Scrap yards and small recyclers get far more for bare copper than for copper in its jacket. They need a floor-standing machine that slits scrap cable lengthwise so that core and jacket part by hand. One operator feeds mixed lengths from one side, all day. The shed is unheated and full of copper chips. Cable arrives kinked, crushed oval by up to a tenth, and with lumps and old joints.

The operator must be able to match the cut to each cable and free a jam without dismantling the machine. It must not run backwards on a wrongly wired socket or restart by itself after a power cut, and it must lock off. It may be bolted to a concrete floor. It sells in the middle of the market: cost matters, but so does a long life.

The maker is a small machine builder with welding, machining, sheet-metal and paint shops. Foundries, moulders, heat treaters, platers, cutting services and wholesalers of drives and electrical parts are within reach.

| Need | Target or limit |
|---|---|
| Volume | 300 a year |
| Cable, measured round | 2 to 34 mm |
| Jacket, on cables over 20 mm | up to 4.5 mm |
| Feed speed | 20 to 35 m/min |
| Steady load | 1500 N cutting force, 1500 N pull |
| Brief pull at a lump, largest cable | 3000 N |
| Setting the cut | by hand, at most 5 N m |
| Floor space, without cord | 700 by 700 mm |
| Height | at most 1100 mm |
| Mass | at most 150 kg |
| Supply | 400 V three-phase, 16 A IEC 60309 socket |
| Inlet openings | ISO 13857 |
| Drives | enclosed wherever a hand can reach |

---

**What the cable asks for**

A 34 mm cable crushed by a tenth measures 37.4 mm one way, and a 2 mm wire 1.8 mm the other. I therefore design for 1.5 to 38 mm. Three loads matter:

- Cutting: 1500 N upward on a blade, at worst near one end of its shaft.
- Feeding: in the largest groove the cable touches the roller at a radius of 35 mm. 1500 N needs about 52 N m, and the 3000 N peak 105 N m.
- A snag at the inlet: the roller then pulls the whole machine toward the cable.

A toothed roller below draws the cable under a driven disc blade above. The choices are how one machine covers the range, and how the blade can move while it is driven.

| Choice | Taken | Rejected, and why |
|---|---|---|
| Range | eleven 90° grooves, each with its blade; 12 mm of lift | one groove: from 2 to 34 mm the cable's top rises 16 × 2.41 = 39 mm, or 22 turns of an M12 screw |
| Blade drive | four equal gears, the last meshing from the side | one pair: a module 4 tooth is 9 mm deep, so 12 mm of lift unmeshes it |
| Reduction | two belt stages, 12.5:1 | one stage: a 63 mm motor pulley needs a 790 mm partner, wider than the floor space |
| Holding the depth | preloaded springs | rigid screws: a lump has nowhere to go |

**Eleven grooves, eleven blades**

The roller's barrel is 88 mm in diameter and 306 mm long. Blades run from 68 mm over the largest groove to 94 mm over the finest, so one shaft height suits all. With the head shut, the five largest channels cut 5.0 to 5.9 mm into their smallest cable. Bevelled collars 6 mm below those blades' edges limit the cut. The largest cable in channel 1 needs 11.4 mm of lift to come free, hence 12 mm of travel.

The finest groove is only 3.6 mm wide. A shim beside the blade stack centres its blade, and shims at the bearings take out end float. I estimate that the blade then wanders 0.17 mm each way, which must be tested.

**A blade shaft that can lift at one end**

Each shaft end runs in a block that slides in a 76 mm window of the side frame. The block hangs on the head of an M12 adjuster, and a die spring of 58.8 N/mm presses it down. Shut, the spring is 76 mm long from 102 mm free: 26 × 58.8 = 1530 N.

The first blade sits 128 mm left of centre and the bearings 172 mm, so a 1500 N cut asks 1500 × 300/344 = 1308 N of the left block. Gear pull and shaft weight bring that to about 1360 N. The spring holds at its rated stiffness, with little to spare.

At full lift it gives 38 × 58.8 = 2230 N. The greased screw then needs about 0.15 × 2230 × 0.012 = 4.0 N m.

A lump can raise one block by up to 8 mm, less with the handles high, and the shaft leans by 8/344, or 1.3°. Ordinary ball bearings would not take that, so the blade shaft has self-aligning 2206 bearings, and its gear is crowned. The last idler stands level with half lift, so its centre distance changes by only 0.2 mm over the travel.

**Power, and when to stop**

The reduction is 224/63 × 335/95 = 12.54, which turns 1430 rpm into 114 rpm. With about 92% through two belts, a 1.5 kW motor of 10 N m gives 115 N m at the roller. The peak asks 105 N m for the pull and an estimated 28 N m to turn the blade shaft, so that falls short. A 2.2 kW motor of 14.7 N m gives 170 N m, and the overload relay is to trip near 145 N m.

There is no powered reverse, which would turn the outlet into an in-running nip. A jam is freed by winding both handles up: the 12 mm clear every channel's largest cable. A 33 mm lump, which just passes the third channel's throat, would need 15.8 mm, so more lift or a way to draw it out has to be worked out. A phase monitor blocks a wrong phase order, the contactor drops out on power loss, and the main switch takes a padlock.

**Keeping fingers out and cable in**

The comb's slots are 7.5 mm wide and at least 21 mm from the blades, where 20 mm is required. The seven largest channels begin in bell mouths of 40 mm bore or less, at least 120 mm from blades and roller. Their tubes narrow to a throat that aims the cable at its groove. The other four are tubes of 10 mm bore or less, over 30 mm from the blades, where 20 mm is required. The feed plate is 12 mm thick, since a snagged tube passes the roller's whole pull to it.

At the outlet, the tray's tongue clears the roller by 2 mm and lifts the cable from the deep grooves.

The top cover's front lip hangs 82 mm down, since 41 mm would leave a gap of 47 mm above the hood, enough for a hand. The 7 mm that remain lie over 30 mm from the blades, where 20 mm is required. The cover's left end is folded down as well, or fingers would reach in over the belt guard. Below the roller, a floor in the stand keeps out a hand from underneath. Chips fall through its 6 mm slots, which lie 16 mm from the roller, where 10 mm is required.

**Standing still**

The relay's 145 N m at 35 mm is 4.1 kN, about 0.71 m above the floor. Loose, the machine would tip at roughly 270 N. It must be anchored, and each front anchor then sees about 4 kN. In the half second before the relay trips, the belts can pass up to 240 N m, which puts about 6.6 kN on each front anchor. The 8 mm tabs, whose holes lie 19 mm beyond the feet's flanges, would then bend at about 370 MPa, and S235 yields at 235 MPa. They must be made thicker, and then tested with their anchors at that load.

**Pieces, materials and processes at 300 a year**

| Pieces | Material | Process, and what it asks |
|---|---|---|
| Stand | S235 angle | sawn and drilled, then welded; few lengths |
| Side frames | S235, 30 mm | milled; bearing seats and windows in one plate |
| Sliding blocks | cast iron | milled from bar; near-rectangular |
| Feed roller | C45 | turned, fluted with a ball mill, induction hardened |
| Blade shaft, spacers, gears | C45 | turned; journals and spacer faces ground, gears hobbed |
| Blades | tool steel O1 | laser cut, hardened, ground; flat discs |
| Two large pulleys | cast iron | sand cast with a web and 3° draft, then turned |
| Two small pulleys | cast iron | turned from bar |
| Inlet plates and tubes | S235, zinc plated | laser cut, milled and sawn, then furnace brazed |
| Tray, hood, cover, head floor, guards | DC01, 1.5 and 2 mm | laser cut, folded or rolled |
| Grips | bakelite | moulded round a square socket |

Bought: motor, bearings, pillow blocks, banded belts, die springs, sintered bushes, keys, electrical units and fasteners.

**Order of assembly**

1. Weld and paint the stand with its switch box and head floor. Slide in the motor.
2. Join the side frames round the feed roller and bolt this head on.
3. Stack blades and spacers on their shaft with both blocks, and lower it into the open windows. It lifts out the same way for a blade change.
4. Fit adjusters, springs, pillars and top bars; then tray, scraper, gears, countershaft and belts.
5. Fit inlet, controls, conduit, hood, cover and guards.
6. Wire, then test earth, phase order, relay and every channel.

**Check against the brief**

| Target | Verdict |
|---|---|
| Cable 2 to 34 mm, crushed a tenth | met in size: 1.5 to 38 mm; the tightest throats leave an oval cable under 0.2 mm, so kinked lengths are to be tested |
| Jacket 4.5 mm | met for round cable: 5.0 mm in the worst large channel; crushed flat, this can drop to 3.7 mm, and the next smaller channel is to be tested for it |
| 20 to 35 m/min | met: 24 to 31 m/min |
| 1500 N cut | not shown: 1360 N asked of 1530 N at the spring's rated stiffness, but a spring a tenth softer leaves only 1%; a least load at 76 mm must be agreed with its maker, then tested |
| 1500 N pull, 3000 N peak | to be tested: the peak takes about 133 N m with the blade shaft, against a trip near 145; the grip of the teeth is open too |
| 5 N m by hand | met by estimate at the handles: 4.0 N m at full lift, if greased; the wing nuts that lock them are to be tested |
| 700 by 700 mm | met: 600 by 633 mm, which leaves 67 mm of depth for the missing belt guards |
| 1100 mm high | met: 990 mm with handles right up |
| 150 kg | met by estimate: about 124 kg, and a fifth more would still pass |
| Supply, wrong phase order, restart | met by the circuit; to be tested |
| Inlet to ISO 13857 | met |
| Drives enclosed | **missed** |
| Jam freed without dismantling | open: 12 mm of lift frees each channel's largest cable, but not every lump that its throat passes |
| Long life, cold, copper chips | open: the ball bearings are sealed and the switch box has a gasket, but the lives of bearings, gears and blades have to be worked out, and the greased slots tried among chips and in the cold |
| Middle price | not costed: pieces and labour at 300 a year must be added up before release |

The miss was my trade-off for cost and for access to belt tensioning, and neither is worth a hand. The gears are covered, and the head pulley except below, but the pulleys of motor and countershaft and the lower belt runs are bare. The outlet is open too. I won't release the machine until guards enclose both belt drives and the outlet has a guard to ISO 13857. The belt guards must also close toward the inside of the stand, and yet let the countershaft slide 75 mm and the motor follow it; how they fit round the two shafts has to be worked out. The outlet's guard must be tried with slit cable, since a loose jacket may catch there. The model still lacks all these guards.

Two more weak spots remain. The countershaft's left shoulder carries an estimated belt load of 1650 N at 66 mm, about 104 MPa in 22 mm, so it has a 1 mm fillet and needs a fatigue test. Gears, slots and adjuster threads also need grease every week.

design.py (build123d, millimetres) builds the pieces and their assembly, and ends with product, the parts list, where each made piece names the folder of its shop programs. Its other words: bodies: what moves as one, the first standing still; joins: how the copies of a body hold; joints: a tree, each at 0 in the pose drawn; after: joints that move first; holds_by: the pair that keeps a setting, or hand, or load; stops: copies that meet at the end of a range; loops: pins that close a linkage; couples: gears, screws, belts and cables; followers: pushed along until they touch; springs: their two ends; order: each copy with the way it comes from, and how far; show: about six seconds of the product at work; comes_out: pulls right out; along: threaded on before the wire is fixed; pushed: stays until it is moved on; in_place: wound, tied or threaded where it sits; carries: the load of its use; yearly: how many are made in a year; spec: the ratings, loads, sizes and flows of such a product; drives: what moves each axis; tools: tool points with their payload; harnesses: wires and cables with their ends, holds and runs, cut to length. Part 1 of 5:

FILE: design.py
"""Scrap cable stripper for 1.5 to 38 mm: a toothed feed roller under a sprung shaft of disc blades, belt-driven on an angle stand."""

import math

from build123d import *


# The rollers lie along x in the plane y = 0. Cable enters at +y and leaves down the tray toward -y.

# Stand
STAND_HALF = 190  # outer faces of legs, side frames and tray
STAND_FRONT, STAND_REAR = -300, 60
STAND_TOP = 600
LEG, LEG_WALL = 40, 4
KNEE = 135
SPLAY_X, SPLAY_Y = 40, 12  # the rear feet are turned a quarter, to lean back under the head
SHELF_ANGLE, SHELF_WALL = 30, 3
SLAT_GAP = 12
STAND_MIDDLE = (STAND_FRONT + STAND_REAR) / 2
CLEAR_HALF = STAND_HALF - LEG
INNER_HALF = STAND_HALF - LEG_WALL
SIDE_RAIL_LENGTH = STAND_REAR - STAND_FRONT - 2 * LEG_WALL
SHELF_TOP = KNEE + SHELF_ANGLE
ANCHOR, ANCHOR_WIDTH, ANCHOR_LENGTH, ANCHOR_HOLE, ANCHOR_GAP = 8, 32, 70, 54, 1  # a tab for an M10 floor anchor inside each foot
FLOOR_FRONT, FLOOR_SLOTS, FLOOR_PITCH, FLOOR_SLOT = -64, 20, 14, (60, 6)  # under the head, from the tray bar to the rear cross rail; slots up to 6 wide lie 10 or more from the roller (ISO 13857)

# Head
HEAD_HALF = 60
FRAME_THICK, FRAME_TOP = 30, 822
FRAME_INNER = STAND_HALF - FRAME_THICK
FRAME_MID = STAND_HALF - FRAME_THICK / 2
ROLLER_Z, CENTRES = 660, 90
BLADE_Z = ROLLER_Z + CENTRES  # the blade shaft at its lowest
LIFT, SETTING = 12, 1.8  # its whole travel, which frees the largest cable of each channel, and how far it is raised for the cable in the machine
SHAFT_Z = BLADE_Z + SETTING
WINDOW, WINDOW_CORNER = 76, 8.5
JAMB_Y = 49
HOLD_X, HOLD_Y = 170, 22
TIE_D, TIE_Y, TIE_Z, TIE_TAP = 20, 46, 618, 20
PILLAR_D, PILLAR_STUD = 16, 25
PILLAR_FOOT = 13
BAR_Z, BAR_THICK, BAR_BEVEL = 891, 12, 1.5
FRAME_HEIGHT, PILLAR_HEIGHT = FRAME_TOP - STAND_TOP, BAR_Z - FRAME_TOP
SHEET, BEND_R, PLATE_CORNER = 2, 2, 4
COVER_TOP = BAR_Z + BAR_THICK + SHEET
COVER_LIP = 82  # it ends 1 above the side frames, and leaves no room for a finger above the hood
COVER_WALL, COVER_NOTCH = 100, FRAME_THICK + 2
COMB_SLOTS, COMB_PITCH, COMB_SLOT, COMB_Z = 19, 17.5, (33, 7.5), 764  # slots up to 8 wide lie 20 or more from the blades (ISO 13857)
COMB, COMB_BOTTOM, COMB_TOP, COMB_SCREW_Z = 4, 740, 866, (766, 794)  # it runs up behind the cover and carries the controls
FEED_THICK, FEED_BOTTOM, FEED_SCREW_Z = 12, 603, (640, 726)  # it bears the roller's whole pull on a snagged tube
FEED_TOP, FEED_EAR, FEED_EAR_TOP, BRAZE_GAP = COMB_BOTTOM - 1, 8, 804, 0.1
FEED_FACE, COMB_BACK = HEAD_HALF + FEED_THICK, HEAD_HALF + FEED_EAR
COMB_FACE = COMB_BACK + COMB

# Sliding blocks and adjusters
BLOCK_BELOW, BLOCK_ABOVE, BLOCK_PLAY = 40, 59, 0.1
BLOCK_FLANGE, BLOCK_FLANGE_WIDTH, BLOCK_LIP, BLOCK_CORNER = 4, 90, 7, 9
FLANGE_PLAY = 0.05  # between each block's flange and its frame
NIPPLE_D, NIPPLE_THREAD, NIPPLE_TAP, NIPPLE_HOLE, NIPPLE_Y, NIPPLE_Z = 6, 5.5, 8, 17, 28, 44  # DIN 71412, M6
GREASE_WAY, GREASE_GROOVE, GREASE_RUN, GROOVE_CUTTER = 3, 1, 60, 40  # cross hole, and depth and length of the groove down each way
BLOCK_HALF = (WINDOW - BLOCK_PLAY) / 2
GREASE_CUTTER_Y = BLOCK_HALF - GREASE_GROOVE + GROOVE_CUTTER / 2
ADJUSTER_D = 12
ADJUSTER_HEAD_D, ADJUSTER_HEAD = 20, 5
ADJUSTER_Z = SHAFT_Z + BLOCK_ABOVE - BLOCK_LIP
ADJUSTER_THREAD = 65
LUMP = 8  # how far a lump can lift a block off its setting: the blade shaft then leans 1.3 degrees
T_SLOT_NECK, T_SLOT_WIDTH, T_SLOT_HEIGHT = ADJUSTER_D + 1, ADJUSTER_HEAD_D + 1, ADJUSTER_HEAD + LUMP + BLOCK_PLAY
SEAT_D, SEAT_THICK, SEAT_SLEEVE_D, SEAT_BORE = 30, 3, 16, 12.5
SPRING_D, SPRING_BORE, SPRING_COILS = 30.7, 16.8, 11  # die spring ISO 10243, 32 x 102, 58.8 N/mm: 1530 N each with the head shut, 2230 at full lift
SPRING_Z = SHAFT_Z + BLOCK_ABOVE + SEAT_THICK
SPRING_FITTED = BAR_Z - SEAT_THICK - SPRING_Z
GRIP_Z, GRIP_STEM, GRIP_STEM_D = 932, 40, 14
GRIP_LENGTH, GRIP_D, GRIP_END_D = 74, 15, 12
SPIGOT_D, SPIGOT_SQUARE, SPIGOT, SPIGOT_PLAY = 9.8, 8, 42, 0.2
GRIP_SOCKET, GRIP_SCREW_UP, GRIP_SEAT_D, GRIP_SEAT = SPIGOT + 1, 24, 8.5, 1
ADJUSTER_SHANK = GRIP_Z - ADJUSTER_Z
GRIP_TURN = {-1: 47, 1: -62}
WING_TURN, WING_BOSS = {-1: 55, 1: 75}, 8.5

# Channels, left to right: x, smallest and largest cable, width of the 90 degree groove, blade diameter, guide tube and its wall
CHANNELS = [
    (-128, 33.5, 38, 45, 68, 48, 2),
    (-82, 29, 33.5, 36, 68, 42, 1.5),
    (-41, 24.5, 29, 34, 78, 38, 1.5),
    (-5, 20, 24.5, 24, 78, 32, 1.5),
    (26, 15.5, 20, 22.5, 88, 28, 1.5),
    (52, 11.5, 15.5, 18, 90, 22, 1),
    (74, 8.5, 11.5, 12, 90, 18, 1),
    (93, 6, 8.5, 10.5, 93, 13, 1.5),
    (108, 4, 6, 6, 93, 10, 1.5),
    (123, 2.5, 4, 6, 94, 8, 1.5),
    (138, 1.5, 2.5, 3.6, 94, 6, 1.5),
]
ROLLER_D, ROLLER_HALF = 88, 153
DEEP_CHANNELS = 8
COARSE_FLUTES, FINE_FLUTES = (24, 6, 1.2), (48, 3, 0.5)  # between the teeth of the deep and the fine grooves: count, ball diameter and depth
BLADE_THICK, BLADE_BEVEL, BLADE_LAND = 2, 3, 0.1
STACK_D, STACK_LEFT, STACK_RIGHT, SPACER_D, NUT_COLLAR_D = 40, -143, 145, 80, 66  # the stack is built up from the finest channel
SHIM, SHIM_D = 0.5, 50  # DIN 988; picked from 0.1 to 1 at assembly, to centre the finest blade on its groove
COLLAR_DEPTH, COLLARS = 6, {0: 8, 1: 7, 2: 6, 3: 5, 4: 4}  # below the blade's edge, and by channel the half width beside the blade
STACK_KEY, STACK_FLANGE_D, STACK_FLANGE = 280, 54, 6
STACK_SEAT_D = STACK_D - 0.05
STACK_THREAD, STACK_PITCH = (STACK_LEFT - 15, STACK_LEFT - 2), 1.5  # KM 8 thread, M40 x 1.5
STACK_NUT_D, STACK_NUT = 58, 11  # KMK 8
# The seven large channels lead from a bell mouth through a wide tube to a short throat in the feed plate, and pass cable off a coil of 400 radius.
# Round openings over 10 and up to 40 begin 120 or more from blades and roller (ISO 13857)
WIDE_CHANNELS, MOUTH_Y, LARGEST_MOUTH = 7, 164, 40
TUBE_SEAT, THROAT_STEP, THROAT_CONE = 6, 1, 60
MOUTH_THICK, MOUTH_HEIGHT, MOUTH_Z, MOUTH_ENDS = 12, 60, 707, (-158, 87)
BELLS = (6, 6, 6, 6, 6, 4, 4)  # radius of each mouth's lip
THIN_TUBE, TUBE_MOUTH = (78, 28), 0.7  # y of mouth and inner end, and the mouth's chamfer

# Head bearings, with circlips DIN 471 30 x 1.5 and DIN 472 62 x 2: 6206-2RS on the feed roller, self-aligning 2206-2RS on the blade shaft, whose ends lift one by one
BEARING_BORE, BEARING_D, BEARING_WIDTH, CLIP_X = 30, 62, 16, 182
ALIGN_WIDTH, ALIGN_RING_D, ALIGN_RACE_D, ALIGN_SEAL, ALIGN_ANGLE = 20, 39, 55, 1, 2  # degrees at rest with one handle wound right up; in work they stay under 1.5
ALIGN_X = CLIP_X - ALIGN_WIDTH / 2
SHAFT_GROOVE_D, SHAFT_GROOVE, BORE_GROOVE_D, BORE_GROOVE = 28.6, 1.6, 65, 2.15
JOURNAL_D, PASS_D = BEARING_BORE + 0.01, BEARING_BORE - 0.1  # k6 under the bearing, which slides over the rest
SLIP_JOURNAL_D, BLADE_SHAFT_START = BEARING_BORE - 0.01, 0.5 - CLIP_X  # g6, and short of the ring that an end bolt clamps: the left block slides off for a blade change
UNDERCUT, UNDERCUT_UNDER = 2, 0.6  # at ground shoulders: width, and off the diameter
FLOAT = 0.3  # each way at the feed roller's left outer ring
BEARING_SHIM, BEARING_SHIM_BORE = 0.5, 50  # DIN 988, at the other three outer rings; picked at assembly, to take up the end float of roller and blade shaft
BORE_CLIP = 2
SHIM_ROOM = BEARING_SHIM + BORE_CLIP - BORE_GROOVE
FRAME_ROOM, BLOCK_ROOM = {-1: (FLOAT, FLOAT), 1: (0, SHIM_ROOM)}, (SHIM_ROOM, SHIM_ROOM)  # from an outer ring to its shoulder and to its circlip groove
SHOULDER_D, SHOULDER_BORE, END_D = 36, 55, 25
FIT, KEY_PLAY = 0.03, 0.04  # off a shaft under a keyed hub, and on the width of the hub's keyway
KEY_CORNER, SHOULDER_FILLET = 0.5, 2  # radii in the keyways and at the shoulders of hardened pieces
EDGE = 0.5  # chamfer on turned edges and on the mouths of bores
CENTRE_D, TAPPED_CENTRE_D = 6, 11  # 60 degree centre holes
RELIEF, RELIEF_UNDER = 3, 2.3  # behind a thread of 1.5 pitch: width, and off the diameter

# Four gears of one size: feed roller, two idlers, blade shaft. The last meshes from the side, at half lift, so that the blade shaft rises in full mesh and the teeth draw it down
MODULE, PRESSURE_ANGLE, ROOT_FILLET = 4, 20, 2.2
PROFILE_SHIFT = -0.17  # 1 of backlash lets one end of the blade shaft lift alone
CROWN_SHIFT, CROWN = -0.02, 0.22  # the blade gear's flanks fall away so far toward each end, and bear within their face as the shaft leans
GEAR_TEETH, GEAR_WIDTH, GEAR_HUB_D, GEAR_HUB, GEAR_X, GEAR_KEY = 20, 32, 48, 8, 203, 32
GEAR_D, GEAR_LENGTH, TEETH_X = MODULE * GEAR_TEETH, GEAR_HUB + GEAR_WIDTH, GEAR_X + GEAR_HUB
GEAR_TIP_D = GEAR_D + 2 * MODULE * (1 + PROFILE_SHIFT)
GEAR_END = GEAR_X + GEAR_LENGTH - 0.5
GEAR_KEY_X = GEAR_X + GEAR_LENGTH / 2
END_WASHER_D, END_WASHER, END_BOLT, END_TAP = 36, 4, 8, 20

# Idlers, on two flanged sintered bushes 20 x 26 x 15 each; their studs stand in a plate that is dowelled to the right frame
IDLER_Z = BLADE_Z + LIFT / 2
IDLERS = {"lower idler": (round(math.sqrt(GEAR_D**2 - (IDLER_Z - GEAR_D - ROLLER_Z) ** 2), 1), IDLER_Z - GEAR_D), "upper idler": (GEAR_D, IDLER_Z)}
BUSH_BORE, BUSH_D, BUSH_LENGTH, BUSH_FLANGE_D, BUSH_FLANGE = 20, 26, 15, 32, 3
BUSH_PRESS = 0.04  # r7 as sold, in a ground bore
STUD_D, STUD_FLOAT = BUSH_BORE - 0.04, 0.1  # f7, and the play beside each flange
STUD_NECK_D, STUD_RELIEF, STUD_FILLET = BUSH_BORE - UNDERCUT_UNDER, 2.5, 0.8  # undercut DIN 509 E 0.8 x 0.3
STUD_COLLAR_D, STUD_SEAT, STUD_BOLT = BUSH_FLANGE_D - FIT, 2, 10
IDLER_PLATE, IDLER_PLATE_Y, IDLER_BOLT_Z = 12, WINDOW / 2 + 1, (670, 710, 750)
DOWEL_D, DOWEL, DOWEL_DEEP, DOWEL_Z = 6.01, 20, 12, (654, 782)  # ISO 8734, 6 m6
DOWEL_TIGHT, DOWEL_FREE = 5.98, 6.03  # reamed P7 in the frame and E7 in the plate
STUD_X = STAND_HALF + IDLER_PLATE - STUD_SEAT
STUD_COLLAR = TEETH_X - BUSH_FLANGE - STUD_FLOAT - STUD_X
STUD_END = STUD_COLLAR + GEAR_WIDTH + 2 * (BUSH_FLANGE + STUD_FLOAT)

# Motor: IEC 100L B3
MOTOR_H, MOTOR_A, MOTOR_B, MOTOR_C, MOTOR_FOOT = 100, 160, 140, 63, 13
MOTOR_SHAFT_D, MOTOR_SHAFT, MOTOR_D, MOTOR_LENGTH = 28, 60, 196, 312
MOTOR_BOX, MOTOR_BOX_TOP, MOTOR_BOX_AT, MOTOR_ENTRY = 105, 150, -92.5, 122
MOTOR_BOX_WALL, MOTOR_BOX_FLOOR, MOTOR_LID = 4, 100, 8
MOTOR_STUD, MOTOR_STUD_PITCH, MOTOR_STUD_LEVEL = 9, 20, 116  # M5: six on the terminal board, and one for earth
MOTOR_BOARD, MOTOR_EARTH = 12, (30, -33)  # their places, from the middle of the terminal box
MOTOR_X, MOTOR_Y, MOTOR_Z = 178, -101, SHELF_TOP + MOTOR_H
MOTOR_BOLT_X = (MOTOR_X - MOTOR_C - MOTOR_B, MOTOR_X - MOTOR_C)

# Countershaft in size 205 pillow blocks
PILLOW_X, PILLOW_H, PILLOW_BOLTS, PILLOW_FOOT, PILLOW_SCREW = 170, 36.5, 105, 15, 25
COUNTER_D, COUNTER_END_D, COUNTER_SHOULDER, COUNTER_KEY = 25, 22, 193, 32
COUNTER_FILLET, COUNTER_EDGE = 1, 0.3  # at the left shoulder, which the head belt bends
COUNTER_Y, COUNTER_Z = STAND_FRONT - PILLOW_H, 378
TAKE_UP, LET_OFF = 50, 25  # down and up the legs: the head belt's centres grow by 34 and shrink by 16
TENSION_SLOT, TENSION_Z = TAKE_UP + LET_OFF + 11, COUNTER_Z + (LET_OFF - TAKE_UP) / 2

# Belts: banded, with two XPZ ribs, in SPZ grooves (ISO 4183). Each carries the motor's full 2.2 kW
RIBS, RIB_PITCH, RIB_WIDTH, RIB_ABOVE, RIB_HEIGHT, GROOVE_DEPTH = 2, 12, 8.5, 2, 8, 11  # the width holds on the pitch line, so far under the rim
BAND, BAND_GAP = 2, 0.5  # the back that joins the ribs, and its height over the rim
GROOVES = [RIB_PITCH * (n - (RIBS - 1) / 2) for n in range(RIBS)]
BELT_ANGLE, SMALL_GROOVE_ANGLE, SMALL_GROOVE_UP_TO = 38, 34, 80
RIM, RIM_UNDER, HUB_STEP, WEB, CAST_DRAFT, CAST_FILLET = 28, 7, 2, 8, 3, 4
WEB_HOLE_D, PULLEY_SCREW = 64, 8
MOTOR_BELT_X, HEAD_BELT_X = 221, -259
# Pulleys: pitch diameter; hub diameter and ends, and set screw, from the belt's plane
MOTOR_PULLEY, MOTOR_HUB, MOTOR_SCREW = 63, (54, -34, RIM / 2), -24
LARGE_PULLEY, LARGE_HUB, LARGE_SCREW = 224, (48, COUNTER_SHOULDER - MOTOR_BELT_X, 30), 22
SMALL_PULLEY, SMALL_HUB, SMALL_SCREW = 95, (48, -RIM / 2, 30), 22
HEAD_PULLEY, HEAD_HUB, HEAD_SCREW = 335, (54, -32, 30), 20
PULLEYS = {
    "Motor pulley": (MOTOR_PULLEY, MOTOR_SHAFT_D, MOTOR_HUB, MOTOR_SCREW),
    "Large pulley": (LARGE_PULLEY, COUNTER_END_D, LARGE_HUB, LARGE_SCREW),
    "Small pulley": (SMALL_PULLEY, COUNTER_END_D, SMALL_HUB, SMALL_SCREW),
    "Head pulley": (HEAD_PULLEY, END_D, HEAD_HUB, HEAD_SCREW),
}
WEB_HOLES = {"Large pulley": 0, "Head pulley": 5}  # the two that are cast with a web
LARGE_KEY_X, SMALL_KEY_X = MOTOR_BELT_X + 11, HEAD_BELT_X + 11
HEAD_KEY, HEAD_KEY_X = 56, HEAD_BELT_X - 1
ROLLER_START, COUNTER_START, COUNTER_END = HEAD_BELT_X + HEAD_HUB[1], HEAD_BELT_X + SMALL_HUB[1], MOTOR_BELT_X + LARGE_HUB[2]

# Tray and hood; the tray's sizes run from the crest of its floor, down the slope
TRAY_Y, TRAY_Z, TRAY_SLOPE = -59, 684.5, 10  # the crest lies 4 below the cable in the deepest groove
TRAY_LENGTH, TRAY_SIDE, TRAY_CORNER, TRAY_FOLD, TRAY_TONGUE = 380, 129, 60, 16, 6
TRAY_TONGUE_WIDTH = 2 * FRAME_INNER - 4
TONGUE_GAP, TONGUE_TIP = 2, 2  # to the roller, and the radius of the fingers that reach into its grooves
TRAY_BAR, TRAY_BOLT_Z = 80, 668
FLAT = 4
STAY_WIDTH, STAY_SLOT, STAY_KNEE, STAY_LEG, STAY_LEAN = 20, 10, 30, 80, 25
STAY_HEAD = (STAND_FRONT - STAY_WIDTH / 2, 672)
HOOD_LENGTH = 84
HOOD_FLANGE, HOOD_SCREW_Z = 37, 790
SCRAPER_WIDTH, SCRAPER_REACH, SCRAPER_GAP = 286, 32, 1
SCRAPER_FOLD, SCRAPER_EAR, SCRAPER_SCREW_Z = 8, 16, 771

# Guards: axis height, radius, slope and length of the straight front, and the strap's distance from its edge
GUARD_IN, GUARD_OUT, GUARD_SHEET = 196, 300, 1.5
BELT_GUARD = (ROLLER_Z, 180, 56, 122, 22)
GEAR_GUARD = (BLADE_Z, 140, 63, 190, 42)
BELT_GUARD_END, BELT_GUARD_UNDER = -35, -105  # degrees at which the rim and the face's round end
GEAR_GUARD_FLOOR, GEAR_GUARD_KNEE = 596, -136
SHIELD_GAP, SHIELD_FOOT, SHIELD_SCREW_Z = 2, 630, (645, 700, 755)
LINTEL_LAP, LINTEL_Z = 10, BLADE_Z + BLOCK_ABOVE + 9
STRAP, STRAP_WIDTH, STRAP_X = 6, 12, 235
CHEEK_Y, LUG_BOLT_Y, LUG_BOLT_Z = 64, (108, 128), 612
LUG_EDGE, LUG_DROP, LUG_WELD = 14, 45, 6  # round the bolts, down the leg, and left free for the weld
NIP_START, NIP_END, NIP_TAIL, NIP_WIDTH = -50, -37, 135, 87
NIP_BOLT_Y, NIP_BOLT_Z, NIP_EDGE = STAND_REAR - LEG / 2, (405, 435), 16

# Switch box on the inlet side
BOX_BOTTOM, BOX_TOP, BOX_BACK, BOX_SHEET = 418, 552, -28, 1.5  # the motor's terminal box slides in under it as the belts are tensioned
BOX_RELIEF, BOX_GAP = 1.5, 0.5
BOX_Z = (BOX_BOTTOM + BOX_TOP) / 2
BOX_FLOOR = BOX_BACK + BOX_SHEET
LID, LID_HALF, LID_HEIGHT, LID_SCREW_X, LID_SCREWS_APART = 3, 172, 146, 164, 100
LID_STOP = 5  # the lid bears on four M6 weld nuts, which set the gasket's squeeze
LID_BACK = STAND_REAR + LID_STOP
GASKET, GASKET_WIDTH, GASKET_OVER, GASKET_SQUEEZE = 8, 12, 5, 2.5
GASKET_SIZE = (2 * (CLEAR_HALF + GASKET_OVER), BOX_TOP - BOX_BOTTOM + 2 * GASKET_OVER)
BOX_RIM = LID_BACK - GASKET + GASKET_SQUEEZE
PANEL_Y = LID_BACK + LID
RAIL_X, RAIL_Z, RAIL_LENGTH, RAIL_SCREWS_APART = 0, 484, 250, 238  # it leaves a bay for the cord at +x and one for the motor cable at -x
RAIL_HIGH = 7.5
# Rail devices: x, width, height, depth, height of the front, depth of the shoulders
DEVICES = {
    "PE": (104.9, 5.2, 48, 42, 33, 31.5),
    "L1": (99.7, 5.2, 48, 42, 33, 31.5),
    "L2": (94.5, 5.2, 48, 42, 33, 31.5),
    "L3": (89.3, 5.2, 48, 42, 33, 31.5),
    "N": (84.1, 5.2, 48, 42, 33, 31.5),
    "monitor": (62.6, 17.8, 85, 68, 45, 44),
    "breaker": (27, 53.4, 85, 68, 45, 44),
    "control": (-8.6, 17.8, 85, 68, 45, 44),
    "contactor": (-40, 45, 58, 73, 35, 51),
    "overload": (-85, 45, 66, 68, 35, 48),
}
END_STOP, END_STOP_X = 5, (110, -110, 79, 74)  # the terminals have their own pair, which leaves a finger's room beside the taller devices
# Their screw clamps from +x on, above and below
POLES = {
    **{name: ("top", "bottom") for name in ("PE", "L1", "L2", "L3", "N")},
    "monitor": ("L1 L2 L3", "12 11 14"),
    "breaker": ("1 3 5", "2 4 6"),
    "control": ("1", "2"),
    "contactor": ("1 3 5 13 A1", "2 4 6 14 A2"),
    "overload": ("2 4 6 96 95", "1 3 5 A1 A2"),
}
WIRE_ENTRY, ENTRY_SIZE, ENTRY_WALL, CLAMP_SCREW = 3, 9, 0.4, 7  # the funnel of a clamp, which takes the ferrule's collar, and how far in its screw stands
GLAND_HOLE, GLAND_H, GLAND_THREAD = 20.2, 27, 9  # M20 x 1.5
GLAND_BORE, GLAND_SEAL, SEAL_BORE = 13, 16, 11
MAINS_ENTRY, CONDUIT_ENTRY, MOTOR_GLAND = (122, 40), (-62, 35), (-128, 532)  # x and y in the bottom, x and z in the back
# One welded stud for each earth conductor: its x and z, and the turn of its lug
EARTH_STUDS = {"mains": (137, 475, -90), "motor": (-137, 475, -90), "lid": (-116, 431, 0)}
BOND_AT = (-115, 480)
EARTH_STUD, EARTH_FLANGE, EARTH_SEAT, EARTH_LUG, EARTH_WASHER = 12, 1, 1, 0.8, 0.6
LUG_REACH, LUG_BARREL, LUG_AXIS = 14.5, 8, 2.1  # from a ring terminal's eye to its mouth, and its barrel's length and height
# Tie mounts in the box: the place on the wall, the way that this faces, and the way of the wires
MOUNT, MOUNT_HIGH = 19, 4.5
BOX_LOW, BOX_HIGH = BOX_BOTTOM + BOX_SHEET, BOX_TOP - BOX_SHEET
TOP_LANE, LOW_LANE, LOOM_Y = BOX_HIGH - BEND_R - MOUNT / 2, BOX_LOW + BEND_R + MOUNT / 2, 42  # the links run along the back, above and below the rail, and the conduit's cores along the bottom
TIE_MOUNTS = {
    "cord tie": ((92, 19, BOX_HIGH), (0, 0, -1), (0, -1, 0)),
    "breaker tie": ((5, LOOM_Y, BOX_LOW), (0, 0, 1), (1, 0, 0)),
    "monitor tie": ((43, LOOM_Y, BOX_LOW), (0, 0, 1), (1, 0, 0)),
    "terminal tie": ((DEVICES["L2"][0], 19, BOX_LOW), (0, 0, 1), (0, -1, 0)),
    "bond tie": ((BOX_SHEET - CLEAR_HALF, 32, LOW_LANE), (1, 0, 0), (0, 1, 0)),
    "riser tie": ((BOX_SHEET - CLEAR_HALF, 7, 505), (1, 0, 0), (0, 0, 1)),
    "power tie": ((-6, BOX_FLOOR, TOP_LANE), (0, 1, 0), (-1, 0, 0)),
    "control tie": ((-22, BOX_FLOOR, LOW_LANE), (0, 1, 0), (-1, 0, 0)),
    "overload tie": ((-81, BOX_FLOOR, LOW_LANE), (0, 1, 0), (-1, 0, 0)),
}

# Supply cord H07RN-F 5G1.5, clipped to the rear right leg and coiled on the floor round its plug; motor cable H07RN-F 4G1.5
CORD_D, MOTOR_CABLE_D = 12, 11
CORD_BAND, CORD_LINER, CORD_LIP, CORD_CLIP_REACH = 0.8, 1.5, 1.2, 13.5
CORD_CLIP_GAP, CORD_LINER_ARC = 0.2, 289  # between the clip's legs, and degrees of rubber
CORD_SCREW_X, CORD_CLIP_Z = 160, (265, 185)
CORD_SPACER = 8  # under the screw's head, which then clears the loop; the longer grip stays tight as the stand shakes
CORD_CLIP_AXIS, CORD_CLIP_LEGS = CORD_D / 2 + CORD_LINER + CORD_BAND, 2 * CORD_BAND + CORD_CLIP_GAP
CORD_X, CORD_Y = CORD_SCREW_X - CORD_CLIP_REACH, STAND_REAR + CORD_CLIP_AXIS
COIL_AT, COIL_R, COIL_TURNS, COIL_PITCH, COIL_DRIFT = (55, 340), 178, 3, 28, 28  # each turn is so much smaller, and lies so far toward -x
PLUG_AT, PLUG_R, PLUG_PIN_R = (17, 358), 30, 13.25

# Controls on the comb, above the long guide tubes and clear of the short ones
CONTROLS_Z, CONTROL_SCREWS_APART = 826, 48
CASE_WALL, CASE_LID, CASE_POST, CASE_CORNER, CASE_LIP = 2.5, 14, 11.5, 6, 2
CASE_SCREW_IN, CASE_SCREW_SUNK, CASE_TAP = 6.5, 2, 15  # the four M4 screws of a cover
SWITCH_X, SWITCH_WIDTH, SWITCH_BODY, SWITCH_DEEP, SWITCH_SCREWS_WIDE, SWITCH_THROW = -111, 110, 75, 65, 48, 90  # a wiring bay at each side of the poles
SWITCH_ENTRY, SWITCH_ENTRY_TAP = (41, 17), 12  # M20 x 1.5 in its underside: left of the middle, and off its back
SWITCH_BLOCK, SWITCH_CLAMPS = (46, 36, 48), 38  # the three poles, and their clamps' height off the back
KNOB_BUSH, KNOB_COLLAR, KNOB_SHAFT = 16, 2, 13  # collars behind the cover keep plate and knob on it
STATION_X, STATION_WIDTH, STATION, STATION_DEEP, STATION_SCREWS_WIDE = 22, 136, 68, 53, 116
BUTTON_X = {"start": STATION_X - 34, "stop": STATION_X - 2, "emergency stop": STATION_X + 40}
CONTACT_BLOCK, CONTACT_CLAMPS = (32, 10, 28), 17
COUPLER_X, COUPLER_BORE, COUPLER_HOLE = SWITCH_X + SWITCH_WIDTH / 2, 14, 20.5  # the control wires pass from switch to buttons in an M20 coupler
COUPLER = STATION_X - STATION_WIDTH / 2 - COUPLER_X

# The live cores run to the switch in a steel conduit, which is set round the largest guide tube and clipped to the left leg
CONDUIT_D, CONDUIT_WALL, CONDUIT_R, CONDUIT_SET, CONDUIT_TAIL = 16, 1.2, 32, 35, 25  # degrees of the set, and the straight at each end
CONDUIT_X, CONDUIT_Y = -181, COMB_FACE + SWITCH_ENTRY[1]
CONNECTOR, CONNECTOR_STOP, CONNECTOR_THROAT, CONNECTOR_THREAD, CONNECTOR_NUT = 22, 8, 12, 9, 3  # the conduit ends on a stop, so far from the wall
CLIP_REACH, CLIP_BAND, CLIP_WIDTH, LEAD_CLIP_Z = 15, 1, 12, (567, 398)
CLIP_AXIS = CONDUIT_D / 2 + CLIP_BAND
CLIP_SPACER, LEAD_SCREW_X = CONDUIT_Y - CLIP_AXIS - STAND_REAR, CONDUIT_X + CLIP_REACH
SWITCH_INLET = (SWITCH_X - SWITCH_ENTRY[0], CONDUIT_Y, CONTROLS_Z - SWITCH_BODY / 2)

# A length of scrap cable in the third channel
SAMPLE_CHANNEL, SAMPLE_CORE, SAMPLE_SLIT, SAMPLE_LENGTH, SAMPLE_FEED = 2, 17, 3, 300, 330

# Threads: pitch, clearance hole, spanner, height of bolt head and nut; keys DIN 6885 by shaft: width, height, depth in shaft and hub
PITCH = {4: 0.7, 5: 0.8, 6: 1, 8: 1.25, 10: 1.5, 12: 1.75, 16: 2}
CLEAR = {4: 4.5, 5: 5.5, 6: 6.6, 8: 9, 10: 11, 12: 13.5}
HEXAGON = {4: (7, 2.8, 3.2), 5: (8, 3.5, 4.7), 6: (10, 4, 5.2), 8: (13, 5.3, 6.8), 10: (16, 6.4, 8.4)}
WELD_NUT = {6: (11, LID_STOP), 8: (14, 6.5), 10: (17, 8)}  # DIN 929: spanner and height
LOCK_NUT = {4: 5, 6: 7, 10: 11.4}  # ISO 10511 and 7040: height over the nylon ring
HARD_WASHER, LOCK_WASHER = 4, 2  # DIN 6340, M10, and DIN 127 B, M8, pressed flat
TAP_RUN_OUT = 2  # pitches of drilled hole under a blind thread
KEYS = {22: (6, 6, 3.5, 2.8), 25: (8, 7, 4, 3.3), 28: (8, 7, 4, 3.3), 40: (12, 8, 5, 3.3)}

PX, NX, PY, NY, PZ, NZ = (1, 0, 0), (-1, 0, 0), (0, 1, 0), (0, -1, 0), (0, 0, 1), (0, 0, -1)
UP, DOWN = (Align.CENTER, Align.CENTER, Align.MIN), (Align.CENTER, Align.CENTER, Align.MAX)
SIDES = (-1, 1)


def sin(degrees):
    return math.sin(math.radians(degrees))


def cos(degrees):
    return math.cos(math.radians(degrees))


def tan(degrees):
    return math.tan(math.radians(degrees))


def facing(at, way, turn=0):
    """A place whose z points along way, turned about it."""
    across = PY if way[0] else NX if way[1] > 0 else PX
    return Plane(at, across, way).location * Rot(0, 0, turn)


def drill(d, depth, face, *points):
    """Holes into the face that looks that way."""
    with Locations(*[facing(p, face) for p in points]):
        Cylinder(d / 2, depth, align=DOWN, mode=Mode.SUBTRACT)


def tap_drill(d):
    return round(d - PITCH[d], 1)


def tap(d, depth, face, *points):
    """Blind tapped holes."""
    drill(d, depth, face, *points)
    drill(tap_drill(d), depth + TAP_RUN_OUT * PITCH[d], face, *points)


def countersink(d, angle, face, *points):
    with Locations(*[facing(p, face) for p in points]):
        Cone(0, d / 2, d / 2 / tan(angle / 2), align=DOWN, mode=Mode.SUBTRACT)


def lead_in(builder, d, size):
    """Chamfers both mouths of the bore of that diameter."""
    chamfer([edge for edge in builder.edges().filter_by(GeomType.CIRCLE) if abs(edge.radius - d / 2) < 0.001], size)


def keyseat(d, length, at, corner=0):
    """A closed DIN 6885 keyway on the +x side of a shaft along z."""
    width, _, depth, _ = KEYS[d]
    with BuildPart(mode=Mode.PRIVATE) as slot:
        with BuildSketch(Plane.YZ.offset(d / 2 - depth)), Locations((0, at)):
            SlotOverall(length, width, rotation=90)
        extrude(amount=depth)
        if corner:
            fillet(slot.edges().group_by(Axis.X)[0], corner)
    add(slot.part, mode=Mode.SUBTRACT)


def keyway(d, corner=0):
    """A DIN 6885 keyway right through a hub along z, on its +x side."""
    width, _, _, depth = KEYS[d]
    with BuildPart(mode=Mode.PRIVATE) as way:
        Box(d / 2 + depth, width + KEY_PLAY, 200, align=(Align.MIN, Align.CENTER, Align.CENTER))
        if corner:
            fillet(way.edges().filter_by(Axis.Z), corner)
    add(way.part, mode=Mode.SUBTRACT)


def stepped(start, *steps, edge=1):
    """Half section of a shaft from start through (diameter, end) steps, with chamfered ends; a third size chamfers the shoulder at that step's end."""
    first, (last, end) = steps[0][0], steps[-1]
    points = [(0, start), (first / 2 - edge, start), (first / 2, start + edge)]
    for (d, z, *bevel), (onward, *_) in zip(steps, steps[1:]):
        if not bevel:
            points += [(d / 2, z), (onward / 2, z)]
        elif d < onward:
            points += [(d / 2, z), (onward / 2 - bevel[0], z), (onward / 2, z + bevel[0])]
        else:
            points += [(d / 2, z - bevel[0]), (d / 2 - bevel[0], z), (onward / 2, z)]
    return [*points, (last / 2, end - edge), (last / 2 - edge, end), (0, end)]


def angle_section(size, wall, sx=1, sy=1):
    """Equal angle with its heel at the origin."""
    return [(sx * u, sy * v) for u, v in ((0, 0), (size, 0), (size, wall), (wall, wall), (wall, size), (0, size))]


def nearest(sketch, *points):
    return [sketch.vertices().sort_by_distance((*p, 0))[0] for p in points]


def channel_section(plane, width, height, wall, radius):
    """A folded U that stands on the plane's x axis."""
    with BuildSketch(plane, mode=Mode.PRIVATE) as section:
        half = width / 2
        Polygon((-half, 0), (half, 0), (half, height), (half - wall, height), (half - wall, wall), (wall - half, wall), (wall - half, height), (-half, height), align=None)
        fillet(nearest(section, (wall - half, wall), (half - wall, wall)), radius)
        fillet(nearest(section, (-half, 0), (half, 0)), radius + wall)
    return section.sketch


# Stand


def make_front_leg(side):
    with BuildPart() as leg:
        with BuildSketch():
            Polygon(*angle_section(LEG, LEG_WALL, -side, 1), align=None)
        extrude(amount=STAND_TOP - KNEE)
        with BuildSketch(Plane.XZ):  # the countershaft slides here to tension the head belt
            with Locations((side * (PILLOW_X - STAND_HALF), TENSION_Z - KNEE)), GridLocations(0, PILLOW_BOLTS, 1, 2):
                SlotOverall(TENSION_SLOT, CLEAR[10], rotation=90)
        extrude(amount=-LEG_WALL, mode=Mode.SUBTRACT)
    return leg.part


def rear_leg_holes(side):
    """Size, face and place: M6 clearance at the weld nuts of the lid and, on the left, the nip guard; M5 threads for the clips of the conduit on the left and of the cord on the right."""
    lid = [(CLEAR[6], PY, (side * (LID_SCREW_X - STAND_HALF), 0, BOX_Z + k * LID_SCREWS_APART / 2 - KNEE)) for k in SIDES]
    nip = [(CLEAR[6], NX, (0, NIP_BOLT_Y - STAND_REAR, z - KNEE)) for z in NIP_BOLT_Z]
    clips = [(5, PY, (LEAD_SCREW_X + STAND_HALF, 0, z - KNEE)) for z in LEAD_CLIP_Z]
    cord = [(5, PY, (CORD_SCREW_X - STAND_HALF, 0, z - KNEE)) for z in CORD_CLIP_Z]
    return lid + nip + clips if side < 0 else lid + cord


def make_rear_leg(side):
    with BuildPart() as leg:
        with BuildSketch():
            Polygon(*angle_section(LEG, LEG_WALL, -side, -1), align=None)
        extrude(amount=STAND_TOP - KNEE)
        for d, face, at in rear_leg_holes(side):
            drill(d, LEG_WALL, face, at)
    return leg.part


def foot_lean(side):
    """The lean of a front foot about the heel of its knee."""
    axis = Vector(-side * SPLAY_X, SPLAY_Y, KNEE)
    return Plane((0, 0, 0), Vector(PY).cross(axis), axis).location


def make_foot(side):
    level = foot_lean(side).inverse()
    with BuildPart() as foot:
        with BuildSketch(Plane.XY.offset(LEG)):
            Polygon(*angle_section(LEG, LEG_WALL, -side, 1), align=None)
        extrude(amount=-2 * KNEE)
        split(bisect_by=Plane(level), keep=Keep.BOTTOM)
        split(bisect_by=Plane(level).offset(-KNEE), keep=Keep.TOP)
    return foot.part


def make_anchor_tab():
    with BuildPart() as tab:
        with BuildSketch():
            RectangleRounded(ANCHOR_WIDTH, ANCHOR_LENGTH, PLATE_CORNER, align=(Align.CENTER, Align.MIN))
            with Locations((0, ANCHOR_HOLE)):
                Circle(CLEAR[10] / 2, mode=Mode.SUBTRACT)
        extrude(amount=ANCHOR)
    return tab.part


def anchor_place(side):
    """On the floor in the inside corner of a foot, from the heel of its knee."""
    lean = Plane(foot_lean(side))
    corner = lean.from_local_coords((-side * LEG_WALL, LEG_WALL, 0))
    corner += lean.z_dir * ((ANCHOR - KNEE - corner.Z) / lean.z_dir.Z)
    return Pos(corner.X - side * ANCHOR_WIDTH / 2, corner.Y + ANCHOR_GAP, -KNEE)


def make_rail(size, wall, length):
    with BuildPart() as rail:
        with BuildSketch():
            Polygon(*angle_section(size, wall), align=None)
        extrude(amount=length / 2, both=True)
    return rail.part


def rail_place(x, y, z, toward):
    """A level angle with its heel there, one flange down and the other pointing that way."""
    return Plane((x, y, z), toward, Vector(toward).cross(Vector(NZ))).location


def head_rail_holes(side):
    return [(INNER_HALF - HOLD_X, 0, side * (STAND_MIDDLE + k * HOLD_Y)) for k in SIDES]


def make_head_rail(side):
    with BuildPart() as rail:
        with BuildSketch():
            Polygon(*angle_section(LEG - LEG_WALL, LEG_WALL), align=None)
        extrude(amount=SIDE_RAIL_LENGTH / 2, both=True)
        drill(CLEAR[10], LEG_WALL, NY, *head_rail_holes(side))
    return rail.part


def make_head_floor():
    """Keeps a hand in the stand off the feed roller, and lets chips fall. The origin is the middle of its top face."""
    with BuildPart() as floor:
        with BuildSketch():
            Rectangle(2 * CLEAR_HALF, STAND_REAR - LEG - FLOOR_FRONT)
            with GridLocations(FLOOR_PITCH, 0, FLOOR_SLOTS, 1):
                SlotOverall(*FLOOR_SLOT, rotation=90, mode=Mode.SUBTRACT)
        extrude(amount=-SHEET)
    return floor.part


def make_guard_lug():
    end, ear, step = LUG_BOLT_Y[1] + LUG_EDGE, CHEEK_Y + LUG_WELD, STAND_TOP - LUG_WELD
    root, low, high = STAND_REAR - LEG + LUG_WELD, STAND_TOP - LUG_DROP, LUG_BOLT_Z + LUG_EDGE
    outline = [(root, low), (CHEEK_Y, low), (end, LUG_BOLT_Z - LUG_EDGE), (end, high), (ear, high), (ear, step), (root, step)]
    with BuildPart() as lug:
        with BuildSketch() as flat:
            Polygon(*[(y, z - LUG_BOLT_Z) for y, z in outline], align=None)
            fillet(flat.vertices(), PLATE_CORNER)
            with Locations(*[(y, 0) for y in LUG_BOLT_Y]):
                Circle(CLEAR[8] / 2, mode=Mode.SUBTRACT)
        extrude(amount=(GUARD_IN - STAND_HALF) / 2, both=True)
    return lug.part


# Head


def bearing_seat(side, z, width, to_shoulder, to_groove):
    """Housing seat 6206 or 2206, H7, from the outer face, with its lead-in, shoulder and circlip groove."""
    out, face = (side, 0, 0), (side * FRAME_THICK / 2, 0, z)
    drill(SHOULDER_BORE, FRAME_THICK + 2 * BLOCK_FLANGE, out, face)
    drill(BEARING_D, STAND_HALF - CLIP_X + width + to_shoulder, out, face)
    countersink(BEARING_D + 2 * EDGE, 90, out, face)
    drill(BORE_GROOVE_D, BORE_GROOVE, (-side, 0, 0), (side * (CLIP_X + to_groove - FRAME_MID), 0, z))


def frame_taps(side):
    """Thread, depth, face and places for the head screws, pillars, tray, scraper, hood, feed plate, comb, gear shield and idler plate."""
    gear_side = [
        (6, 12, PX, [(FRAME_THICK / 2, -JAMB_Y, z - STAND_TOP) for z in SHIELD_SCREW_Z]),
        (8, 15, PX, [(FRAME_THICK / 2, JAMB_Y, z - STAND_TOP) for z in IDLER_BOLT_Z]),
    ]
    return [
        (10, 20, NZ, [(side * (HOLD_X - FRAME_MID), k * HOLD_Y, 0) for k in SIDES]),
        (10, PILLAR_FOOT + 3, PZ, [(0, k * JAMB_Y, FRAME_HEIGHT) for k in SIDES]),
        (8, 15, NY, [(0, -HEAD_HALF, TRAY_BOLT_Z - STAND_TOP)]),
        (6, 12, NY, [(0, -HEAD_HALF, z - STAND_TOP) for z in (SCRAPER_SCREW_Z, HOOD_SCREW_Z)]),
        (8, 15, PY, [(0, HEAD_HALF, z - STAND_TOP) for z in FEED_SCREW_Z]),
        (6, 15, PY, [(0, HEAD_HALF, z - STAND_TOP) for z in COMB_SCREW_Z]),
        *(gear_side if side > 0 else []),
    ]

def make_side_frame(side):
    """Stands on its origin. The right one locates the feed roller; the left bearing floats."""
    with BuildPart() as frame:
        with BuildSketch(Plane.YZ):
            Rectangle(2 * HEAD_HALF, FRAME_HEIGHT, align=(Align.CENTER, Align.MIN))
            with Locations((0, BLADE_Z - BLOCK_BELOW - STAND_TOP)):  # the window's floor keeps the blades off the roller
                RectangleRounded(WINDOW, FRAME_HEIGHT, WINDOW_CORNER, align=(Align.CENTER, Align.MIN), mode=Mode.SUBTRACT)
        extrude(amount=FRAME_THICK / 2, both=True)
        drill(CLEAR[10], FRAME_THICK, (side, 0, 0), *[(side * FRAME_THICK / 2, k * TIE_Y, TIE_Z - STAND_TOP) for k in SIDES])
        for d, depth, edge, places in frame_taps(side):
            tap(d, depth, edge, *places)
        if side > 0:
            drill(DOWEL_TIGHT, DOWEL_DEEP, PX, *[(FRAME_THICK / 2, JAMB_Y, z - STAND_TOP) for z in DOWEL_Z])
        bearing_seat(side, ROLLER_Z - STAND_TOP, BEARING_WIDTH, *FRAME_ROOM[side])
    return frame.part


def make_tie_bar():
    with BuildPart() as bar:
        Cylinder(TIE_D / 2, 2 * FRAME_INNER)
        chamfer(bar.edges().filter_by(GeomType.CIRCLE), EDGE)
        for side in SIDES:
            tap(10, TIE_TAP, (0, 0, side), (0, 0, side * FRAME_INNER))
    return bar.part


PILLAR = stepped(-PILLAR_FOOT, (10, -RELIEF), (10 - RELIEF_UNDER, 0, EDGE), (PILLAR_D, PILLAR_HEIGHT, EDGE), (10 - RELIEF_UNDER, PILLAR_HEIGHT + RELIEF), (10, PILLAR_HEIGHT + PILLAR_STUD))


def make_pillar():
    with BuildPart() as pillar:
        with BuildSketch(Plane.XZ):
            Polygon(*PILLAR, align=None)
        revolve(axis=Axis.Z)
    return pillar.part


def make_top_bar():
    with BuildPart() as bar:
        Box(FRAME_THICK, 2 * HEAD_HALF, BAR_THICK, align=UP)
        chamfer(bar.edges().filter_by(Axis.X).group_by(Axis.Z)[-1], BAR_BEVEL)
        drill(CLEAR[10], BAR_THICK, PZ, *[(0, k * JAMB_Y, BAR_THICK) for k in SIDES])
        drill(ADJUSTER_D, BAR_THICK, PZ, (0, 0, BAR_THICK))
    return bar.part


def make_sliding_block():
    """Its flange runs on the frame's inner face. It hangs by a T-slot on the adjuster's head, and can lift off it as far as the slot's floor."""
    face = FRAME_THICK / 2
    with BuildPart() as block:
        with BuildSketch(Plane.YZ.offset(face)) as body:
            with Locations((0, -BLOCK_BELOW)):
                Rectangle(2 * BLOCK_HALF, BLOCK_BELOW + BLOCK_ABOVE, align=(Align.CENTER, Align.MIN))
            chamfer(body.vertices().group_by(Axis.Y)[0], BLOCK_CORNER)
        extrude(amount=-FRAME_THICK - FLANGE_PLAY)
        with Locations((-face - FLANGE_PLAY - BLOCK_FLANGE / 2, 0, -BLOCK_BELOW)):
            Box(BLOCK_FLANGE, BLOCK_FLANGE_WIDTH, BLOCK_BELOW + BLOCK_ABOVE, align=UP)
        bearing_seat(1, 0, ALIGN_WIDTH, *BLOCK_ROOM)
        with Locations((0, 0, BLOCK_ABOVE - BLOCK_LIP)):
            Box(2 * FRAME_THICK, T_SLOT_WIDTH, T_SLOT_HEIGHT, align=DOWN, mode=Mode.SUBTRACT)
            Box(2 * FRAME_THICK, T_SLOT_NECK, BLOCK_LIP, align=UP, mode=Mode.SUBTRACT)
        for side in SIDES:  # grease goes from a nipple through a cross hole to a groove in the way
            drill(NIPPLE_D, NIPPLE_TAP, PX, (face, side * NIPPLE_Y, NIPPLE_Z))
            drill(tap_drill(NIPPLE_D), NIPPLE_HOLE, PX, (face, side * NIPPLE_Y, NIPPLE_Z))
            drill(GREASE_WAY, BLOCK_HALF - NIPPLE_Y, (0, side, 0), (0, side * BLOCK_HALF, NIPPLE_Z))
            with BuildSketch(Plane.YZ), Locations((side * GREASE_CUTTER_Y, NIPPLE_Z - GREASE_RUN / 2)):
                SlotCenterToCenter(GREASE_RUN, GROOVE_CUTTER, rotation=90)
            extrude(amount=BORE_GROOVE / 2, both=True, mode=Mode.SUBTRACT)
    return block.part


ADJUSTER = stepped(-ADJUSTER_HEAD, (ADJUSTER_HEAD_D, 0, EDGE), (ADJUSTER_D, ADJUSTER_SHANK, 1), (SPIGOT_D, ADJUSTER_SHANK + SPIGOT), edge=EDGE)


def spigot_section(play=0):
    """The square that carries the grip's torque; the screw only keeps the grip on."""
    with BuildSketch(mode=Mode.PRIVATE) as square:
        Circle((SPIGOT_D + play) / 2)
        Rectangle(SPIGOT_SQUARE + play, SPIGOT_SQUARE + play, mode=Mode.INTERSECT)
    return square.sketch


def make_adjuster():
    with BuildPart() as screw:
        with BuildSketch(Plane.XZ):
            Polygon(*ADJUSTER, align=None)
        revolve(axis=Axis.Z)
        with BuildSketch(Plane.XY.offset(ADJUSTER_SHANK)):
            Circle(ADJUSTER_D / 2)
            add(spigot_section(), mode=Mode.SUBTRACT)
        extrude(amount=SPIGOT, mode=Mode.SUBTRACT)
        drill(4, SPIGOT_SQUARE, PY, (0, SPIGOT_SQUARE / 2, ADJUSTER_SHANK + GRIP_SCREW_UP))
    return screw.part


def grip_body():
    half = GRIP_LENGTH / 2
    with BuildPart(mode=Mode.PRIVATE) as body:
        with BuildSketch(Plane.XZ) as bar:
            with BuildLine():
                Polyline((-half, GRIP_STEM + GRIP_END_D / 2), (-half, GRIP_STEM), (half, GRIP_STEM), (half, GRIP_STEM + GRIP_END_D / 2))
                ThreePointArc((half, GRIP_STEM + GRIP_END_D / 2), (0, GRIP_STEM + GRIP_D / 2), (-half, GRIP_STEM + GRIP_END_D / 2))
            make_face()
            fillet(bar.vertices().group_by(Axis.Y)[-1], 4)
        revolve(axis=Axis((0, 0, GRIP_STEM), PX))
        Cylinder(GRIP_STEM_D / 2, GRIP_STEM, align=UP)
        drill(GRIP_SEAT_D, GRIP_SEAT, PY, (0, GRIP_STEM_D / 2, GRIP_SCREW_UP))
        drill(CLEAR[4], GRIP_STEM_D / 2, PY, (0, GRIP_STEM_D / 2, GRIP_SCREW_UP))
    return body.part


def make_grip():
    with BuildPart() as grip:
        add(grip_body())
        extrude(spigot_section(SPIGOT_PLAY), amount=GRIP_SOCKET, dir=PZ, mode=Mode.SUBTRACT)
    return grip.part


def make_spring():
    with BuildPart() as spring:
        with BuildSketch(Plane.XZ):
            with Locations((SPRING_BORE / 2, 0)):
                Rectangle((SPRING_D - SPRING_BORE) / 2, SPRING_FITTED, align=(Align.MIN, Align.MIN))
            with Locations((SPRING_D / 2, SPRING_FITTED / 2)), GridLocations(0, SPRING_FITTED / SPRING_COILS, 1, SPRING_COILS - 1):
                Rectangle(4, 2, mode=Mode.SUBTRACT)
        revolve(axis=Axis.Z)
    return spring.part


SEAT_LENGTH = SEAT_THICK + (SPRING_FITTED + SETTING - LIFT) / 2
SPRING_SEAT = stepped(0, (SEAT_D, SEAT_THICK, EDGE), (SEAT_SLEEVE_D, SEAT_LENGTH), edge=EDGE)


def make_spring_seat():
    """The sleeves of the two seats guide the spring, and meet at full lift."""
    with BuildPart() as seat:
        with BuildSketch(Plane.XZ):
            Polygon(*SPRING_SEAT, align=None)
        revolve(axis=Axis.Z)
        drill(SEAT_BORE, SEAT_LENGTH, NZ, (0, 0, 0))
    return seat.part


# Rollers


def groove_apex(channel):
    return (ROLLER_D - CHANNELS[channel][3]) / 2


def cable_height(channel, d):
    """Height of the axis of a cable that lies in a groove."""
    return ROLLER_Z + groove_apex(channel) + d / 2 / sin(45)


def groove_root(channel):
    return 2 if channel < DEEP_CHANNELS else 0.5


def left_journal(width):
    """Shaft seat 6206, k6, between a circlip groove and an undercut shoulder."""
    return [(PASS_D, -CLIP_X - SHAFT_GROOVE), (SHAFT_GROOVE_D, -CLIP_X), (JOURNAL_D, width - CLIP_X - UNDERCUT), (BEARING_BORE - UNDERCUT_UNDER, width - CLIP_X, EDGE)]


def right_journal(width):
    """The same seat for a 6206 or 2206, and the gear's beyond it."""
    return [(SHOULDER_D, CLIP_X - width, EDGE), (BEARING_BORE - UNDERCUT_UNDER, CLIP_X - width + UNDERCUT), (JOURNAL_D, CLIP_X), (SHAFT_GROOVE_D, CLIP_X + SHAFT_GROOVE), (PASS_D, GEAR_X, EDGE), (END_D - FIT, GEAR_END)]


BARREL = [(SHOULDER_D, -ROLLER_HALF, 1), (ROLLER_D, ROLLER_HALF, 1)]
BARREL_ROOTS = [(SHOULDER_D / 2, side * ROLLER_HALF) for side in SIDES]
SLIP_JOURNAL = [(SLIP_JOURNAL_D, ALIGN_WIDTH - CLIP_X - UNDERCUT), (BEARING_BORE - UNDERCUT_UNDER, ALIGN_WIDTH - CLIP_X, EDGE), (SHOULDER_D, STACK_THREAD[0], 1)]
STACK_SEAT = [(STACK_D, STACK_THREAD[1]), (STACK_D - RELIEF_UNDER, STACK_THREAD[1] + RELIEF), (STACK_SEAT_D, STACK_RIGHT - UNDERCUT), (STACK_D - UNDERCUT_UNDER, STACK_RIGHT, EDGE), (STACK_FLANGE_D, STACK_RIGHT + STACK_FLANGE, EDGE)]
FEED_ROLLER = stepped(ROLLER_START, (END_D - FIT, HEAD_BELT_X + HEAD_HUB[2], EDGE), *left_journal(BEARING_WIDTH), *BARREL, *right_journal(BEARING_WIDTH))
BLADE_SHAFT = stepped(BLADE_SHAFT_START, *SLIP_JOURNAL, *STACK_SEAT, *right_journal(ALIGN_WIDTH))


def tapped_centre(face, at):
    """A centre hole with the thread for an end bolt."""
    tap(END_BOLT, END_TAP, face, (0, 0, at))
    countersink(TAPPED_CENTRE_D, 60, face, (0, 0, at))


def flute(d, start, end):
    """What a ball mill takes out between two points."""
    length, r = (end - start).length, d / 2
    with BuildPart(mode=Mode.PRIVATE) as path:
        with BuildSketch(Plane.XZ):
            with BuildLine():
                RadiusArc((0, -r), (r, 0), -r)
                Line((r, 0), (r, length))
                RadiusArc((r, length), (0, length + r), -r)
                Line((0, length + r), (0, -r))
            make_face()
        revolve(axis=Axis.Z)
    way = (end - start).normalized()
    return Plane(start, Vector(abs(way.Z), 0, -math.copysign(way.X, way.Z)), way).location * path.part


def flutes(channel):
    return COARSE_FLUTES if channel < DEEP_CHANNELS else FINE_FLUTES


def flute_paths(channel):
    """Ball centres on the +x side of the roller: up each flank of a deep groove, or across a fine one where its wire lies."""
    (x, smallest, largest, width, *_), (_, d, depth) = CHANNELS[channel], flutes(channel)
    low = groove_apex(channel) + (d / 2 - depth) / sin(45)
    if channel < DEEP_CHANNELS:
        return [[Vector(low + out, 0, x + side * out) for out in (max(width / 8, 2.2), width / 2 - 2.5)] for side in SIDES]
    out = max(((smallest + largest) / 4 - d / 2 + depth) * sin(45), 0.4)
    return [[Vector(low + out, 0, x + side * out) for side in SIDES]]
